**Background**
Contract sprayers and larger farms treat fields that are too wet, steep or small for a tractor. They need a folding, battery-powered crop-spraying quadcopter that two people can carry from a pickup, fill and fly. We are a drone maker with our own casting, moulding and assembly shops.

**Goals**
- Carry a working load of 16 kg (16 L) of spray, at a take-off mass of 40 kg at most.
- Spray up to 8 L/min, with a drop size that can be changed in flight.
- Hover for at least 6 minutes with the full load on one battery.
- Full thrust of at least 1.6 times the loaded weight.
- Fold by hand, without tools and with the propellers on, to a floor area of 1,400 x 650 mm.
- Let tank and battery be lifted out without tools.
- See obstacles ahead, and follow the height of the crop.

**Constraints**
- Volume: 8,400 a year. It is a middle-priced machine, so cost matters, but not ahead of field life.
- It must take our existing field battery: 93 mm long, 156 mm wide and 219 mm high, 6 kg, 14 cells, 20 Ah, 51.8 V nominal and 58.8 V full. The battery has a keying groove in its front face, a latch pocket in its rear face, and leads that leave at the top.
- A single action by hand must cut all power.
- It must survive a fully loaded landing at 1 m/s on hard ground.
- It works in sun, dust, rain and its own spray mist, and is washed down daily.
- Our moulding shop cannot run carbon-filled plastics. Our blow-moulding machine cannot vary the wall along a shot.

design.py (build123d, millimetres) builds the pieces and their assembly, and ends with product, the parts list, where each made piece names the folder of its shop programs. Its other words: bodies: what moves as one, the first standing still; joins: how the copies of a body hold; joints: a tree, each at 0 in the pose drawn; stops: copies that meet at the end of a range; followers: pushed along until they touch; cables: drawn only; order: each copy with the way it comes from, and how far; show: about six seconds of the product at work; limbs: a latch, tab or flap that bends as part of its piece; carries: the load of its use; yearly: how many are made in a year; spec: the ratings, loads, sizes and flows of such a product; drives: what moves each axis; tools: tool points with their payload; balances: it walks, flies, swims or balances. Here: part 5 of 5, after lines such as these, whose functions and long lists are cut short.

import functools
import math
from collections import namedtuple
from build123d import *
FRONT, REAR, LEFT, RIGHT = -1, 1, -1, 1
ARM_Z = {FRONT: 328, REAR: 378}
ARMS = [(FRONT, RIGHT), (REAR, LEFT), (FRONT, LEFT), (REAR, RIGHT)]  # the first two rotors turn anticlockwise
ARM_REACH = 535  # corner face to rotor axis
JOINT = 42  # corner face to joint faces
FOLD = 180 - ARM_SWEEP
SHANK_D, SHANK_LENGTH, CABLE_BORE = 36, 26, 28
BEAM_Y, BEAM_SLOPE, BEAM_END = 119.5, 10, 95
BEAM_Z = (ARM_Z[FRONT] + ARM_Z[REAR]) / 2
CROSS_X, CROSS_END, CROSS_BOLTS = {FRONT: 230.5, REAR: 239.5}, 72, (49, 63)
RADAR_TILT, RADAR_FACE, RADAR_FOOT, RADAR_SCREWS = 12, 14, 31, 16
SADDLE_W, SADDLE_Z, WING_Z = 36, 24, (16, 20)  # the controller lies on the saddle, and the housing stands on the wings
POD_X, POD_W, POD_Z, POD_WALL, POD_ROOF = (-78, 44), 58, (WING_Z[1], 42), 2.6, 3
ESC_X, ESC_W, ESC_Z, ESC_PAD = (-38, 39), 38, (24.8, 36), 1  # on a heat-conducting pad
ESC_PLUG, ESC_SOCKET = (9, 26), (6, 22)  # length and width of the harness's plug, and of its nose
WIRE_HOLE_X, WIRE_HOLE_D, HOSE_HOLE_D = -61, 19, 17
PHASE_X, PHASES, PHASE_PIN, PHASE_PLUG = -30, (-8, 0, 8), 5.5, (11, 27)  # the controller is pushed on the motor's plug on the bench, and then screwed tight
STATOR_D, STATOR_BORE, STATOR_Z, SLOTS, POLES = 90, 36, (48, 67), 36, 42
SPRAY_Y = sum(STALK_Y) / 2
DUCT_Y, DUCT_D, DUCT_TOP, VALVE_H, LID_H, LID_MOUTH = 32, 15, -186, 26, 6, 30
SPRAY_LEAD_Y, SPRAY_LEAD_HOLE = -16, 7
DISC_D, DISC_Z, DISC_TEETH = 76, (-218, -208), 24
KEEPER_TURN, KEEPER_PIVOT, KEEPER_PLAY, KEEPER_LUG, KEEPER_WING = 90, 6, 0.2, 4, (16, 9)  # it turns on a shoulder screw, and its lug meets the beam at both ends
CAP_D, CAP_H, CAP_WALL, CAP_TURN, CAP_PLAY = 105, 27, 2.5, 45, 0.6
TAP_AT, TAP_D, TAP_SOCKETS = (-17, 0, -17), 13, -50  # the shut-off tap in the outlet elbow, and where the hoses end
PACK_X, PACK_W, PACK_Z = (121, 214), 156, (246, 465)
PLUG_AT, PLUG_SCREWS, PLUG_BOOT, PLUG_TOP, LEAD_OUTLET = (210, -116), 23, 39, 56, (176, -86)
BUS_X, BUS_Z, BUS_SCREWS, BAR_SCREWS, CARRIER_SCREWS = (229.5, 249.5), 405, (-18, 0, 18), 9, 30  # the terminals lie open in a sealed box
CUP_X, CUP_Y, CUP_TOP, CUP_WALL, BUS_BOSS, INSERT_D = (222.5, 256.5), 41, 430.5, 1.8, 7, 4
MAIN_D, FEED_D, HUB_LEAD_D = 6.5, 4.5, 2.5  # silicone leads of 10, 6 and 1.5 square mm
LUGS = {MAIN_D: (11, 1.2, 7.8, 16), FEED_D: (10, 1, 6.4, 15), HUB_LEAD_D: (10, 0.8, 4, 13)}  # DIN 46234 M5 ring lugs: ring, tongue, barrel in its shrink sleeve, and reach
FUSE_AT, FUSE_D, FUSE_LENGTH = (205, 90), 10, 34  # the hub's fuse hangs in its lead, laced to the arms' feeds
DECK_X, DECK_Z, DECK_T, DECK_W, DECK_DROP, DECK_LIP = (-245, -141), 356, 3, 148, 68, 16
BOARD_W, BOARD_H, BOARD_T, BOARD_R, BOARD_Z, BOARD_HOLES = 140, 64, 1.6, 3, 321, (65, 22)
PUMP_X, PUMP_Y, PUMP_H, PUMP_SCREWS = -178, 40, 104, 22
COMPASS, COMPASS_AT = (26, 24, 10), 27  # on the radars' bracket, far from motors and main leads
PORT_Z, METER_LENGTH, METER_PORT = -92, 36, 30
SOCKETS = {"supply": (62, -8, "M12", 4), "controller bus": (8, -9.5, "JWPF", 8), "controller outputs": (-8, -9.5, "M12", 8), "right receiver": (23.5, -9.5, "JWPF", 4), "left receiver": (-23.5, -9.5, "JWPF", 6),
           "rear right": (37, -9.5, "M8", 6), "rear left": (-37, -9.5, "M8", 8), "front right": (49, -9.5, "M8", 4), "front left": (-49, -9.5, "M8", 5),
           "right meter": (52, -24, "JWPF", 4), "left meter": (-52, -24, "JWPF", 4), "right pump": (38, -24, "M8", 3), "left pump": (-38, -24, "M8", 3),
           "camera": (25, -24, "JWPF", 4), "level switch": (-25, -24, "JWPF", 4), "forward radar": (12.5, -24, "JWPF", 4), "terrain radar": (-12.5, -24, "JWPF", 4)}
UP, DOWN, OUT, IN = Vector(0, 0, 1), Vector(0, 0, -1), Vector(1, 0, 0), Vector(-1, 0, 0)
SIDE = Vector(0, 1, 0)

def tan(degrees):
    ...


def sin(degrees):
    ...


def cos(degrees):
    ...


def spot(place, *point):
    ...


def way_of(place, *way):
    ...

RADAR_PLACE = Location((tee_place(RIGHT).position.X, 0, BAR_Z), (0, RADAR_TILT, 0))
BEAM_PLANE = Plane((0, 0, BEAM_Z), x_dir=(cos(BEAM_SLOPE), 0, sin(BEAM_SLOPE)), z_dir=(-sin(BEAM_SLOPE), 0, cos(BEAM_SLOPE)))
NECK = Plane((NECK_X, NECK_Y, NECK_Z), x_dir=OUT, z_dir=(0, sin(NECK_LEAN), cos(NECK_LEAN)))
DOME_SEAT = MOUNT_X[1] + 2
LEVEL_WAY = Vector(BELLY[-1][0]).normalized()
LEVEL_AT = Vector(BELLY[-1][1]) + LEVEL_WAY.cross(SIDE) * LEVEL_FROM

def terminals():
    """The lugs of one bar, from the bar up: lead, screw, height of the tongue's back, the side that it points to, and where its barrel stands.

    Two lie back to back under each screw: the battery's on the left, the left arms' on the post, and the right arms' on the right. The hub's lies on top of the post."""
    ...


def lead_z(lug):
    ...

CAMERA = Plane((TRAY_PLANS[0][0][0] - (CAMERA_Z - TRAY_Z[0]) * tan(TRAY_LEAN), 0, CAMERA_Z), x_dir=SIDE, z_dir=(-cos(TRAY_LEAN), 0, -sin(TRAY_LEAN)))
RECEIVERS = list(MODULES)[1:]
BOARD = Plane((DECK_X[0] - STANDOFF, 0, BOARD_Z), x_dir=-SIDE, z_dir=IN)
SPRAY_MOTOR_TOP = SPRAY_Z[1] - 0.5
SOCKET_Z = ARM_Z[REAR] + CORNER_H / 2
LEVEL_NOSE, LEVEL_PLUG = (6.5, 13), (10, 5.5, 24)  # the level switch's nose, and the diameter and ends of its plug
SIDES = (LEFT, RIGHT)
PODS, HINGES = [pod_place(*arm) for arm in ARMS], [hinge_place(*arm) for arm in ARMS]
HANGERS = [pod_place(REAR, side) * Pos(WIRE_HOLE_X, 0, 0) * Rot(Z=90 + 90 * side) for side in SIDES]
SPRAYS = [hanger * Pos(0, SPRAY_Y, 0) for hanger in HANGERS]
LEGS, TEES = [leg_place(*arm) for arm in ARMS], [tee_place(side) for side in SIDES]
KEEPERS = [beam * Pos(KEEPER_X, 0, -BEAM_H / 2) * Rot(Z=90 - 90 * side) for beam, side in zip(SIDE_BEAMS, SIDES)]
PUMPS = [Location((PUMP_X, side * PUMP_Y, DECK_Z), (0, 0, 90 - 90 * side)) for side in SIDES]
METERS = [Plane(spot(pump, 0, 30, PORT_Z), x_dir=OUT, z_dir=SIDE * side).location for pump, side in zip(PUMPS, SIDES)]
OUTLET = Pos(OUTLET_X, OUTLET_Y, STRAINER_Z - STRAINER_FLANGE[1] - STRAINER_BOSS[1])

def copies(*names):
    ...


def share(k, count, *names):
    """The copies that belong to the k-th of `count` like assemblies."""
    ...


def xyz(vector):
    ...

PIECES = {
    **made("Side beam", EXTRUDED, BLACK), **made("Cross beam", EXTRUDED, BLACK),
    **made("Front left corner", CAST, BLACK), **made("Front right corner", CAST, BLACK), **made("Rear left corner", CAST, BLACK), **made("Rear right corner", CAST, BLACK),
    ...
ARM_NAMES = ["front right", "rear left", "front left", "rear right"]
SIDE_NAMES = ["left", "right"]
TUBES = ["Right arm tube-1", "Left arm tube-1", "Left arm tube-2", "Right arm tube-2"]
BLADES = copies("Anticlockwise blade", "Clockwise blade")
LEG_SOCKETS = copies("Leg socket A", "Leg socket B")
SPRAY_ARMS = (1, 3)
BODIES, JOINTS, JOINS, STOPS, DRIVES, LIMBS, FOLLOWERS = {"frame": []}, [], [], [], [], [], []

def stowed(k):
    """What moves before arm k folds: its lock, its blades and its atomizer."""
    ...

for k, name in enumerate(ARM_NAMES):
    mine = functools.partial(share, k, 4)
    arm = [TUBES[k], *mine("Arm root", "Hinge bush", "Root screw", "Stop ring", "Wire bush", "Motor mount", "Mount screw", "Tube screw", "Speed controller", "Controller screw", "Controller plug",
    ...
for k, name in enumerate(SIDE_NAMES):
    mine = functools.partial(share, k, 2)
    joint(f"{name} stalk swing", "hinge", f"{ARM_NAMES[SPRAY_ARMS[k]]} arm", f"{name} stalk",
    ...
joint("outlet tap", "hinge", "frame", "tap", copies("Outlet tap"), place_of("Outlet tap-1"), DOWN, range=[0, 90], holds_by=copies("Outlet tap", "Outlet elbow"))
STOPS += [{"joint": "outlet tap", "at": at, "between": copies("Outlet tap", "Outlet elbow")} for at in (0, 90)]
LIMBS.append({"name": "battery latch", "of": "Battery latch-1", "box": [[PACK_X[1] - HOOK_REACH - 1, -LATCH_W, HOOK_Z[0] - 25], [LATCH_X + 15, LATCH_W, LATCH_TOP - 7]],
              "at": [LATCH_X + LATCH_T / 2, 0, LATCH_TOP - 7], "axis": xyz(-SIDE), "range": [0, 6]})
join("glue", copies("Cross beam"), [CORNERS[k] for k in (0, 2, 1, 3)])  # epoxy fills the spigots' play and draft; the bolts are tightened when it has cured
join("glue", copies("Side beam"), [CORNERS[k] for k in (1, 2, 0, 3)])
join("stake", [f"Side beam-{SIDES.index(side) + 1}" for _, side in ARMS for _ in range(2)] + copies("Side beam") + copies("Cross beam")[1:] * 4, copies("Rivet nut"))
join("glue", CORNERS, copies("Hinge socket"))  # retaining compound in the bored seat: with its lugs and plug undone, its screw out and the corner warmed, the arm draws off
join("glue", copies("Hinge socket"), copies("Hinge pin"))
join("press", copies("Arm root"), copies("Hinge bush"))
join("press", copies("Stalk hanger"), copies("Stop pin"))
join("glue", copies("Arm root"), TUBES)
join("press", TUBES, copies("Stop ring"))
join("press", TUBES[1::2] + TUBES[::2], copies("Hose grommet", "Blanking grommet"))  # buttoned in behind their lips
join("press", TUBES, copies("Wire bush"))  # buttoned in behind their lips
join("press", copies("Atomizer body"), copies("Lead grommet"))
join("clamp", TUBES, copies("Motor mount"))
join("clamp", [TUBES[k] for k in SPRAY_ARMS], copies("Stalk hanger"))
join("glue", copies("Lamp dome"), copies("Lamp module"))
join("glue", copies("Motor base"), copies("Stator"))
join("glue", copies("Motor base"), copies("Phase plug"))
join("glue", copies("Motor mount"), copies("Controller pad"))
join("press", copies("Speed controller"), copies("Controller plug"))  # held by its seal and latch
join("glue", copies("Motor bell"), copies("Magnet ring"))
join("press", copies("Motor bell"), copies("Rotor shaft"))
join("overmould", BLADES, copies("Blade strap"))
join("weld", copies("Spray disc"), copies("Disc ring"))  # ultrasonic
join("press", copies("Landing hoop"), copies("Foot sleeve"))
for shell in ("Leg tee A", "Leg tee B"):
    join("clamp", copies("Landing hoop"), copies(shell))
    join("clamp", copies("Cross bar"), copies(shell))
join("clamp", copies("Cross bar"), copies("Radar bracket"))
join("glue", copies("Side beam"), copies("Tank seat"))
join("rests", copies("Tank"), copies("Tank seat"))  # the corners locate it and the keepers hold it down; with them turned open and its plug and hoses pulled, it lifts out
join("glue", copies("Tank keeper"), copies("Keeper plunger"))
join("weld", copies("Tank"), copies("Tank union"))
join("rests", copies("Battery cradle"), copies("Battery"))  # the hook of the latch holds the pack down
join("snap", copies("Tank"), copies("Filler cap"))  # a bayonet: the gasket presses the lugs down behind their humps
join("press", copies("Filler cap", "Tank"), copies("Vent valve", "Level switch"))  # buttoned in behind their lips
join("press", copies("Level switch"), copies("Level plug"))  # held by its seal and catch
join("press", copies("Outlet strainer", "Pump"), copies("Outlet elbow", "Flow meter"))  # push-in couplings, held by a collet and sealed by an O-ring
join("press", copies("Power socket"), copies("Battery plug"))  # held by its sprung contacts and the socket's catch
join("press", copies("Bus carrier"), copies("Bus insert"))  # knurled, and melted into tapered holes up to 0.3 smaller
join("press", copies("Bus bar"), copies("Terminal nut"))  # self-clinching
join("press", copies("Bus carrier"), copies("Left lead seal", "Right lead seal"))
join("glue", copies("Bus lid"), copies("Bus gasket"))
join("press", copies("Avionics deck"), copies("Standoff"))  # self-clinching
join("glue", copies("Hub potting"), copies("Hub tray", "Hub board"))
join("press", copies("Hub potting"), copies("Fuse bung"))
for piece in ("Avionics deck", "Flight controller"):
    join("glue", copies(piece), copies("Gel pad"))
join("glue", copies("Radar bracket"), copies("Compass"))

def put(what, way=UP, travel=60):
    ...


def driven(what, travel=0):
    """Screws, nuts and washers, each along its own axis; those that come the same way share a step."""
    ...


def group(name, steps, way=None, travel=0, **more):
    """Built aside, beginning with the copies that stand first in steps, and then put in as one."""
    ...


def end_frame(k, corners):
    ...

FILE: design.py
def hoop_steps(k):
    mine = functools.partial(share, k, 2)
    steps = [mine("Landing hoop"), *({"put": [foot], "along": mine("Landing hoop")[0]} for foot in mine("Foot sleeve"))]
    for n, (_, side) in enumerate(ARMS):
        if side == SIDES[k]:
            steps += [put([LEG_SOCKETS[n]], way_of(LEGS[n], 0, 0, 1), 40), *driven(share(n, 4, "Leg bolt", "Leg nut"))]
    return steps


def atomizer_steps(k):
    mine = functools.partial(share, k, 2)
    return [mine("Atomizer body"), put(mine("Atomizer motor", "Atomizer rotor"), DOWN), *driven(mine("Atomizer motor screw")), put(mine("Lead grommet"), UP, 10), put(mine("Drip valve"), UP, 45),
            put(mine("Distributor gasket"), DOWN, 25), put(mine("Distributor"), DOWN, 25), *driven(mine("Distributor screw")),
            *group(f"{SIDE_NAMES[k]} disc", [mine("Spray disc"), put(mine("Disc ring"), UP, 10)], DOWN, 15), *driven(mine("Disc screw")), put(mine("Atomizer stalk"), UP, 30), *driven(mine("Stalk screw"))]


def motor_steps(k):
    mine = functools.partial(share, k, 4)
    bearings = list(zip(mine("Bearing outer ring"), mine("Bearing inner ring")))
    return [mine("Motor base"), put(list(bearings[1]), DOWN, 30), put(mine("Outer spacer", "Inner spacer"), DOWN, 20), put(list(bearings[0]), DOWN, 12), put(mine("Stator", "Windings"), UP, 25),
            put(mine("Phase plug"), DOWN, 10), *group(f"{ARM_NAMES[k]} rotor", [mine("Motor bell"), put(mine("Rotor shaft"), UP, 40), put(mine("Magnet ring"), DOWN, 10)], UP, 40),
            *driven(mine("Shaft washer")), *driven(mine("Shaft screw")), put(mine("Pod housing"), DOWN, 20), *driven(mine("Motor screw")),
            put(mine("Phase seal"), DOWN, 25), put(mine("Speed controller"), DOWN, 25), *driven(mine("Controller screw"), 22),
            {"put": mine("Controller plug"), "path": [xyz(way_of(PODS[k], -ESC_SOCKET[0], 0, 0)), [0, 0, -25]]}]

def arm_steps(k):
    mine = functools.partial(share, k, 4)
    name, outward, pin = ARM_NAMES[k], way_of(PODS[k], 1, 0, 0), way_of(HINGES[k], 0, 0, 1)
    bushes = [put([bush], pin * way, 12) for bush, way in zip(mine("Hinge bush"), (1, -1))]
    steps = [mine("Hinge socket"), *group(f"{name} root", [mine("Arm root"), *bushes], outward, 25), put(mine("Hinge pin"), pin, 40),
             put([TUBES[k]], outward), *driven(mine("Root screw")), *group(f"{name} collar", [mine("Lock collar"), put(mine("Lock ring"), outward, 10)], outward, 580), put(mine("Stop ring"), outward, 450)]
    if k in SPRAY_ARMS:
        spray = functools.partial(share, SPRAY_ARMS.index(k), 2)
        steps += [put(spray("Stalk hanger"), outward, 120), *driven(spray("Hanger screw")), put(spray("Hose grommet"), DOWN, 22)]
    else:
        steps.append(put(share(k // 2, 2, "Blanking grommet"), DOWN, 10))
    return steps + [put(mine("Wire bush"), UP, 12), put(mine("Motor mount"), outward, 90), *driven(mine("Tube screw")), *driven(mine("Mount screw")),
                    put(mine("Controller pad"), UP, 10), *group(f"{name} motor", motor_steps(k), UP, 30), *driven(mine("Pod screw")),
                    *group(f"{name} lamp", [mine("Lamp dome"), put(mine("Lamp module"), -outward, 20)], outward, 15), *driven(mine("Dome screw"))]


def propeller_steps(k):
    mine = functools.partial(share, k, 4)
    moulded = [step for blade, strap in zip(BLADES[2 * k:], mine("Blade strap")) for step in group(blade.lower(), [[strap], put([blade], UP, 30)], UP, 30)]
    return [put(mine("Propeller hub"), UP, 20), put(mine("Blade bush"), UP, 20), put(mine("Blade washer")[::2], UP, 20), *moulded, put(mine("Blade damper"), UP, 10),
            put(mine("Blade washer")[1::2], UP, 10), put(mine("Hub plate"), UP, 10), *driven(mine("Hub screw", "Blade bolt"))]


def stalk_steps(k):
    mine, way = functools.partial(share, k, 2), way_of(HANGERS[k], 0, 1, 0)
    return [*(put(mine(*pieces), way, 18) for pieces in (["Stop pin"], ["Stalk plunger", "Stalk ball"], ["Stalk sleeve"], ["Friction washer"])),
            *group(f"{SIDE_NAMES[k]} atomizer", atomizer_steps(k), way, 60), *(put([copy], way, 16) for copy in mine("Slip washer", "Disc spring", "Stalk washer")), *driven(mine("Stalk bolt"), 28)]


def terminal_steps():
    """When arms, socket and hub are in: the lugs from the bars up, then washers, screws and lid."""
    layers = [copies("Main lug")[::2], copies("Feed lug")[2::4], copies("Main lug")[1::2], copies("Feed lug")[3::4], copies("Bus post"), copies("Feed lug")[::4], copies("Feed lug")[1::4], copies("Hub lug")]
    low, high = share(0, 2, "Terminal washer")[::2] + share(1, 2, "Terminal washer")[::2], copies("Terminal washer")[1::3]
    return [*(put(layer, UP, 35) for layer in layers[:4]), put(low, UP, 25), *driven(copies("Terminal screw"), 35), *(put(layer, UP, 25) for layer in layers[4:]), put(high, UP, 10),
            *driven(copies("Post screw"), 35), put(copies("Hub fuse"), UP, 20), *group("bus lid", [copies("Bus lid"), put(copies("Bus gasket"), DOWN, 5)], UP, 10), *driven(copies("Bus lid screw"))]


ORDER = [
    *group("rear frame", end_frame(1, (1, 3))), put(copies("Side beam"), -BEAM_PLANE.x_dir, 45), *group("front frame", end_frame(0, (0, 2)), -BEAM_PLANE.x_dir, 45),
    *driven(copies("Side beam bolt")), put(copies("Tank seat"), BEAM_PLANE.z_dir, 10),
    *driven(copies("Rivet nut")), *(put([clip], SIDE * side, 20) for clip, (_, side) in zip(copies("Arm clip"), ARMS)), *driven(copies("Clip screw")),
    put(copies("Battery cradle"), DOWN, 30), *driven(copies("Cradle screw")), {"put": copies("Battery latch"), "path": [[0, 0, -0.8], [40, 0, 0]]}, *driven(copies("Latch screw")),
    *(step for k, name in enumerate(ARM_NAMES) for step in (*group(f"{name} arm", arm_steps(k), way_of(PODS[k], 1, 0, 0), 35), *driven(share(k, 4, "Socket screw")))),
    *group("bus", [copies("Bus carrier"), put(copies("Bus insert"), UP, 32),
                   *(step for k in (0, 1) for step in group(f"bar {k + 1}", [share(k, 2, "Bus bar"), put(share(k, 2, "Terminal nut"), DOWN, 5)], UP, 32)),
                   *driven(copies("Bar screw"), 32), put(copies("Left lead seal", "Right lead seal"), UP, 32)], UP, 20), *driven(copies("Carrier screw"), 42),
    put(copies("Power socket"), UP, 20), *driven(copies("Power socket screw")),
    *group("deck", [copies("Avionics deck"), put(copies("Standoff"), OUT, 12), put(copies(*RECEIVERS), UP, 10), *driven(copies("Module screw")),
                    *(put(share(k, 2, "Pump", "Pump rotor"), DOWN, 20) for k in (0, 1)), *driven(copies("Pump screw")), put(copies("Gel pad"), UP, 10), put(copies("Flight controller"), UP, 10),
                    *group("hub", [copies("Hub tray"), put(copies("Hub board"), IN, 15), {"put": copies("Hub potting"), "in_place": "poured"}, put(copies("Fuse bung"), IN, 6)], IN, 10),
                    *driven(copies("Board screw"), 16)], UP, 140),
    *driven(copies("Deck screw")), *terminal_steps(),
    *group("nose", [copies("Nose tray"), put(copies("Camera housing", "Camera lens", "Headlamp"), CAMERA.z_dir, 30), *driven(copies("Camera screw"))], IN, 110), *driven(copies("Tray screw"), 55),
    *(step for k, name in enumerate(SIDE_NAMES) for step in group(f"{name} hoop", hoop_steps(k), path=[[0, 0, -20], [20, 0, -40]])), *driven(copies("Leg screw")),
    *(put([meter], SIDE * side, 14) for meter, side in zip(copies("Flow meter"), SIDES)),
    *group("radars", [copies("Radar bracket"), put(copies("Forward radar"), way_of(RADAR_PLACE, -1, 0, 0), 10), put(copies("Terrain radar"), way_of(RADAR_PLACE, 0, 0, -1), 10),
                      *driven(copies("Radar screw")), put(copies("Compass"), way_of(RADAR_PLACE, 1, 0, 0), 10), put(copies("Cross bar"), SIDE, 150), *driven(copies("Bracket screw"))], IN, 80),
    *(put(share(k, 2, shell), way_of(TEES[k], 0, way, 0), 20) for k in (0, 1) for shell, way in (("Leg tee A", 1), ("Leg tee B", -1))), *(step for screw in copies("Tee screw") for step in driven([screw])),
    put(copies("Canopy"), UP, 90), put(copies("Tail cover"), UP, 50), *driven(copies("Cover screw", "Nose screw"), 60),
    *group("tank", [copies("Tank"), put(copies("Tank union"), DOWN, 5), *group("strainer", [copies("Outlet strainer"), put(copies("Union gasket"), UP, 45)], DOWN, 45),
                    put(copies("Outlet nut"), DOWN, 20), put(copies("Outlet elbow", "Outlet tap"), DOWN, 15), put(copies("Level switch"), LEVEL_WAY, 18),
                    *group("cap", [copies("Filler cap"), put(copies("Cap gasket"), -NECK.z_dir, 30), put(copies("Vent valve"), NECK.z_dir, 12)], NECK.z_dir, 30,
                           turn={"at": xyz(NECK.origin), "axis": xyz(NECK.z_dir), "angle": CAP_TURN})], UP, 420),
    *({"put": [keeper], "turn": {"at": xyz(place.position), "axis": xyz(BEAM_PLANE.z_dir), "angle": KEEPER_TURN}, "path": [xyz(BEAM_PLANE.z_dir * -50), xyz(way_of(place, 0, 80, 0))]}
      for keeper, place in zip(copies("Tank keeper"), KEEPERS)),
    *driven(copies("Keeper screw"), 14), *(put(share(k, 2, "Keeper plunger", "Keeper ball"), -BEAM_PLANE.z_dir, 15) for k in (0, 1)), put(copies("Level plug"), LEVEL_WAY, 10),
    *stalk_steps(0), *stalk_steps(1),
    *(step for k in range(4) for step in propeller_steps(k)),
    put(copies("Battery"), UP, 220), put(copies("Battery plug", "Plug boot"), UP, 20),
]

# Supply rails
#   58.8 V, 128 A in hover and 326 A at peak: battery (with switch and protection) - plug - socket - two bus bars in a sealed box, in two 10 mm2 silicone leads a pole.
#     Each rotor motor: three 6 mm2 phases through its plug from the speed controller, which two 6 mm2 leads (80 A) feed from the bars through beam, hinge, tube and its plug.
#     Each atomizer motor (6 A, driver built in): from the fused auxiliary output of the speed controller beside it.
#     Hub board: 6 A at peak, through a 15 A fuse in a holder by the positive bar, and an M12 power plug. On it each pump (2.7 A at peak, driver built in) has a 5 A fuse in a holder, and each of four 100 V converters a 1 A fuse:
#   5 V 0.6 A: the flight controller alone.
#   12 V 0.6 A: radio with video transmitter, and RTK receiver; these two have the first CAN bus.
#   12 V 0.65 A: both radars, compass, both flow meters and level switch; these wet or exposed ones have the second CAN bus.
# 12 V 0.85 A: camera and lamps.
#   12 V 0.25 A in each arm, from the regulator in its speed controller: the position lamp (0.08 A).
#   Each rotor, atomizer and pump has a PWM line of its own from the flight controller, and stops without it. The rotors commutate on back-EMF and have no brake or encoder.
#   The handset disarms the drives, and pulling the plug cuts them.
#   Leads end on the bars in ring lugs, and on controllers, board and level switch in sealed, keyed plugs; the board's plugs and the cable ties are not drawn
CABLES = []
POLE_COLOURS, SHEATH, HOSE = ("red rubber", "black rubber"), "black rubber", "#d8d8d4 plastic"
LEAD_D, HOSE_D = 3, 8
BENDS = 3.15  # bend radius in diameters
SLACK_X, SLACK_PITCH, SLACK_R = -410, 90, 13.4
HOSE_BOW, LEAD_BOW = 72, 48  # the slack that lets an atomizer swing up
LEVEL_LEAD_X = -168  # the level switch's lead hangs before the tank, between the suction hoses


def cable(d, finish, *stretches, bend=BENDS):
    """A cable along the corners of its stretches, each a body and its points; every corner is rounded."""
    corners = [(body, Vector(point)) for body, *points in stretches for point in points]
    legs = [(b - a).normalized() for (_, a), (_, b) in zip(corners, corners[1:])]
    through = [(*corners[0], legs[0])]
    for (_, before), (body, at), (_, after), u, v in zip(corners, corners[1:], corners[2:], legs, legs[1:]):
        half = u.get_angle(v) / 2
        back = bend * d * tan(half)
        if half < 1 or half < 25 and min((at - before).length, (after - at).length) < 16:
            through.append((body, at, (u + v).normalized()))
        else:
            middle = [(body, at + (v - u).normalized() * (back * tan(half / 2)), (u + v).normalized())] if half > 20 else []
            through += [(body, at - u * back, u), *middle, (body, at + v * back, v)]
    through.append((*corners[-1], legs[-1]))
    CABLES.append({"d": d, "finish": finish, "through": [[body, xyz(at), xyz(way)] for body, at, way in through]})


def in_beam(side, lane, *places):
    y, up = lane
    return [(x, side * y, BEAM_Z + x * tan(BEAM_SLOPE) + up) for x in places]


def in_arm(k, *points):
    """Points in a pod's frame, y counted away from the hinge pin."""
    end, side = ARMS[k]
    return [spot(PODS[k], x, -end * side * y, z) for x, y, z in points]


def into_arm(k, lane, exit_at, level=3):
    """From the hinge socket's mouth through hinge and tube, to the corner at a hole of the tube. Three loose turns in the tube are the slack for folding."""
    (y, z), (x, across) = lane, exit_at
    joint_x, phase = JOINT - ARM_REACH, math.degrees(math.atan2(z, y))
    radii = [math.hypot(y, z), 11, *[SLACK_R] * 21, 11, math.hypot(y, z)]
    turns = [(SLACK_X + SLACK_PITCH * n / 8, r * cos(phase + 45 * n), r * sin(phase + 45 * n)) for n, r in enumerate(radii)]
    return ("frame", *in_arm(k, (joint_x - 30, y, z))), (f"{ARM_NAMES[k]} arm", *in_arm(k, (joint_x + 30, y, z), (SLACK_X - 14, y, z), *turns, (turns[-1][0] + 14, y, z), (x - 30, across, level), (x, across, level)))


def to_controller(k, x, across, row=0):
    return f"{ARM_NAMES[k]} arm", *in_arm(k, (x, across, ESC_ROWS[row]), (ESC_END, across, ESC_ROWS[row]))


def from_hub(across, up, y, z, reach=35):
    """Out of the hub board, past the plug, and over or under the deck to where the lead runs back."""
    face = BOARD.origin.X - BOARD_T
    out = [(face, across, BOARD_Z + up), (face - reach, across, BOARD_Z + up)]
    return out + ([(face - reach, across, BOARD_Z + 16), (face - 1, y, z)] if z > BOARD_Z else [(face - reach, y, z)])


def from_socket(name, y, z):
    return from_hub(*SOCKETS[name][:2], y, z)


def from_lug(bus, lug, x, z):
    """Straight out through the box's seal, then across to x and up to z, over the rear corner."""
    return [(bus, lug.y + lug.way * (LUGS[lug.d][3] - 3), lead_z(lug)), (bus, lug.way * (CUP_Y + 11), lead_z(lug)), (x, lug.way * (CROSS_END + 2), z)]


ESC_END, ESC_ROWS, MOUTH = ESC_X[0] - ESC_PLUG[0], (SADDLE_Z + 9, SADDLE_Z + 4), -ARM_REACH - SHANK_LENGTH
OVER_DECK, UNDER_DECK = DECK_Z + 14, DECK_Z - DECK_DROP - 12
MAIN_Z, FEED_Z = (410.5, 417.1), {LEFT: (423, 427.8), RIGHT: (410.3, 415.1)}  # the leads' layers over the rear corners
for pole, (colour, bus) in enumerate(zip(POLE_COLOURS, BUS_X)):
    step = 2 * pole - 1
    for layer, (lug, z) in enumerate(zip(terminals(), MAIN_Z)):
        shift = Vector(2.5 * step, 2.3 * step) + Vector(2.3, -2.5) * (1 - 2 * layer)
        outlet, plug, top = Vector(LEAD_OUTLET) + shift, Vector(PLUG_AT) + shift, UP * (496 + 6.6 * layer)
        cable(MAIN_D, SHEATH, ("frame", outlet + UP * (PACK_Z[1] - 4), outlet + top, plug + top, plug + UP * (SOCKET_Z + PLUG_TOP)), bend=3.05)
        lane = 222.5 + 7 * pole
        cable(MAIN_D, colour, ("frame", *from_lug(bus, lug, lane, z), (lane, -88, z), (lane - 6, -100, z), (lane - 6, PLUG_AT[1] + 9 - layer, z)))
    turn, run = 224 + 4.8 * pole, 92 + 4.8 * pole
    for k, (end, side) in enumerate(ARMS):
        lug, z = [lug for lug in terminals() if (lug.d, lug.way) == (FEED_D, side)][end == FRONT], FEED_Z[side][end == FRONT]
        lane, hole = ((7, 7), (2, 8.5))[pole], (WIRE_HOLE_X - 2, (0, -4.7)[pole])
        start = [*from_lug(bus, lug, turn, z), (turn, side * (run + 2), z), (160 + 18 * pole, side * run, z)]
        if end == REAR:
            start += in_arm(k, (MOUTH - 8, 2 - 5 * pole, z - ARM_Z[REAR]), (MOUTH - 8, 2 - 5 * pole, 3), (MOUTH + 10, 2 - 5 * pole, 3))
        else:
            beam = (117.1 + 4.8 * pole, 13)
            start += [(123, side * beam[0], z), *in_beam(side, beam, 123, -108), *in_arm(k, (MOUTH - 1, 2 - 5 * pole, 7))]
        cable(FEED_D, colour, ("frame", *start), *into_arm(k, lane, hole), to_controller(k, *hole))
    z, run, beam, y = lead_z(terminals()[-1]), FUSE_AT[1] + 7.5 * pole, (116.6, 4.6 + 2.7 * pole), 59 + 3 * pole
    start = [*from_lug(bus, terminals()[-1], turn, z), (turn, run, z)]
    if pole == 0:
        cable(HUB_LEAD_D, colour, ("frame", *start, (*FUSE_AT, z)))
        start = [(FUSE_AT[0] - FUSE_LENGTH, run, z)]
    drop, rise, (across, up, *_) = (122 + 2.7 * pole, 112.3), (2.7 * pole - 134.8, 111.5), SOCKETS["supply"]
    cable(HUB_LEAD_D, colour, ("frame", *start, (150, run, z), (*drop, z), (*drop, in_beam(RIGHT, beam, drop[0])[0][2]), *in_beam(RIGHT, beam, 104, -104), (*rise, in_beam(RIGHT, beam, rise[0])[0][2]),
                               (*rise, OVER_DECK + 4), (3 * pole - 172, y, OVER_DECK + 4), *reversed(from_hub(across + 1.4 * step, up, y, OVER_DECK - 2))))

for k, (end, side) in enumerate(ARMS):
    name, lane, hole = ARM_NAMES[k], (10, -3), (WIRE_HOLE_X - 2.5, 4.2)
    y = side * (55 if end == FRONT else 50)
    start = [*from_socket(name, y, OVER_DECK), (-185 if end == FRONT else -175, y, OVER_DECK)]
    if end == FRONT:
        start += in_arm(k, (MOUTH - 4, 9.5, OVER_DECK - ARM_Z[FRONT]), (MOUTH - 4, 9.5, lane[1]))
    else:
        beam = (116.7, 1.6)
        start += [(-137.8, side * 111.5, OVER_DECK), (-137.8, side * 111.5, in_beam(side, beam, -137.8)[0][2]), *in_beam(side, beam, -106, 104), *in_arm(k, (MOUTH - 1, *lane))]
    cable(LEAD_D, SHEATH, ("frame", *start), *into_arm(k, lane, hole), to_controller(k, *hole))
    for across in PHASES:
        cable(FEED_D, SHEATH, (f"{name} arm", *in_arm(k, (PHASE_X - 1.5, across, POD_Z[1] + 1), (PHASE_X - 1.5, across, STATOR_Z[0] - 2))))
    x = WIRE_HOLE_X + 5
    cable(2, SHEATH, (f"{name} arm", *in_arm(k, (DOME_SEAT - 2, -2, 0), (x, -2, 0))), to_controller(k, x, -2, 1))

for n, (name, side) in enumerate(zip(SIDE_NAMES, SIDES)):
    k = SPRAY_ARMS[n]
    arm, stalk, hanging = f"{ARM_NAMES[k]} arm", f"{name} stalk", lambda *points: in_arm(k, *((WIRE_HOLE_X + x, y, z) for x, y, z in points))
    port, lane, valve = spot(METERS[n], 20, 0, METER_PORT), (3, -6), SPRAY_Y - DUCT_Y
    cable(HOSE_D, SHEATH, ("frame", port + IN * 6, port + OUT * 28, (-121, side * BEAM_Y, 290), *in_beam(side, (BEAM_Y + 0.2, 0), -121, 112), *in_arm(k, (MOUTH, *lane))),
          *into_arm(k, lane, (WIRE_HOLE_X + 3, -2), -4), (arm, *hanging((3, -2, -66), (3, -HOSE_BOW, -66))),
          (stalk, *hanging((0, -HOSE_BOW, -128), (0, valve, -128), (0, valve, DUCT_TOP + VALVE_H - 10))))
    cable(LEAD_D + 1, SHEATH, (arm, *in_arm(k, (ESC_END, 3.5, ESC_ROWS[1])), *hanging((1.2, 3.5, ESC_ROWS[1]), (1.2, 4.5, -77), (12, -LEAD_BOW, -77))),
          (stalk, *hanging((12, -LEAD_BOW, -126), (0, SPRAY_Y + SPRAY_LEAD_Y, -126), (0, SPRAY_Y + SPRAY_LEAD_Y, SPRAY_MOTOR_TOP))))
    spigot, inlet = spot(OUTLET, TAP_SOCKETS, 8 * side, TAP_AT[2]), spot(PUMPS[n], 0, 0, -PUMP_H - 6)
    cable(10, HOSE, ("frame", spigot, spigot + IN * 49, (inlet.X, inlet.Y, 135), inlet), bend=7)
    cable(LEAD_D + 1, SHEATH, ("frame", *from_socket(f"{name} pump", side * PUMP_Y, UNDER_DECK - 5), (PUMP_X - 30, side * PUMP_Y, UNDER_DECK - 5)))
    meter = spot(METERS[n], -12, 0, 12) + UP * 6
    cable(LEAD_D, SHEATH, ("frame", *from_socket(f"{name} meter", side * 56, UNDER_DECK), (-232, side * 56, UNDER_DECK), meter + IN * 16, meter))
    across = SOCKETS[f"{name} receiver"][0]
    cable(LEAD_D, SHEATH, ("frame", *from_socket(f"{name} receiver", across, OVER_DECK), (DECK_X[0] + 3.4, across, OVER_DECK)))

for name, y in (("controller bus", 2.3), ("controller outputs", -2.3)):
    cable(LEAD_D + 1, SHEATH, ("frame", *from_socket(name, y, OVER_DECK + 2), (-200, y, OVER_DECK + 2)))
behind = spot(CAMERA.location, 0, 0, -46)
cable(LEAD_D, SHEATH, ("frame", *from_socket("camera", 25, behind.Z - 3), behind + Vector(0, 25, -3), behind, spot(CAMERA.location, 0, 0, -22)))
cable(2, SHEATH, ("frame", *(spot(RADAR_PLACE, x, y, COMPASS_AT + 5) for x, y in ((-4, -COMPASS[1] / 2), (-4, -29), (-RADAR_FACE, -29)))))  # on from the forward radar
for name, side, tail in (("forward radar", RIGHT, [(8, 29, 16), (-RADAR_FACE, 29, 16)]), ("terrain radar", LEFT, [(14, -29, 2), (14, -29, -RADAR_FOOT)])):  # along a leg and the cross bar
    y, tee = SOCKETS[name][0], TEES[SIDES.index(side)]
    cable(LEAD_D, SHEATH, ("frame", *from_socket(name, y, UNDER_DECK), (-215, y, UNDER_DECK), (-215, side * 34, UNDER_DECK - 12), (-215, side * 91, UNDER_DECK - 12), spot(tee, 13, side * 3, 70), spot(tee, 13, side * 7, 42),
                           spot(tee, 15, side * 13, 10), spot(RADAR_PLACE, 13, side * 70, 5), *(spot(RADAR_PLACE, *point) for point in tail)))
under_plug = LEVEL_AT + LEVEL_WAY * (LEVEL_PLUG[2] + 14)
cable(LEAD_D, SHEATH, ("frame", *from_socket("level switch", -25, UNDER_DECK), (-236, -25, UNDER_DECK + 5), (-222, 0, UNDER_DECK + 5), (LEVEL_LEAD_X, 0, UNDER_DECK + 5),
                       (LEVEL_LEAD_X, 0, LEVEL_AT.Z - LEVEL_PLUG[2]), under_plug, LEVEL_AT + LEVEL_WAY * LEVEL_PLUG[2]))

SPINNING = {drive["joint"]: 1800 for drive in DRIVES}
STOWED = {name: value + SPINNING.get(name, 0) for k in range(4) for name, value in stowed(k).items()}
FOLDS = [[f"{name} fold" for name, (at, _) in zip(ARM_NAMES, ARMS) if at == end] for end in (REAR, FRONT)]
product = {
    "name": "Folding crop-spraying quadcopter",
    "yearly": 8400,
    "pieces": PIECES, "bodies": BODIES, "joins": JOINS, "joints": JOINTS, "limbs": LIMBS, "followers": FOLLOWERS, "stops": STOPS, "drives": DRIVES, "cables": CABLES, "order": ORDER,
    "tools": [{"on": "Tank-1", "at": [-10, 0, 310], "payload_kg": 16}],
    "balances": True,
    "show": [{"move": SPINNING, "seconds": 3.5, "steady": True}, {"move": STOWED, "seconds": 1}, *({"move": dict.fromkeys(names, FOLD), "seconds": 1} for names in FOLDS)],
    "carries": [{"on": ["Tank-1"], "newtons": 160}],
    "spec": {"grams": 24000,
             "volts": 58.8,
             "flows": [{"of": "water", "bar": 0.04, "in": [0, 0, 300], "out": xyz(spot(OUTLET, TAP_SOCKETS - 3, 8, TAP_AT[2])), "bore": 6, "open": {"outlet tap": 0}, "shut": {"outlet tap": 90}},
                       {"of": "water", "bar": 0.5, "in": xyz(spot(SPRAYS[0], 0, -DUCT_Y, DUCT_TOP + 5)), "out": xyz(spot(SPRAYS[0], 0, -8, DISC_Z[1] + 4)), "bore": 3}]},
}
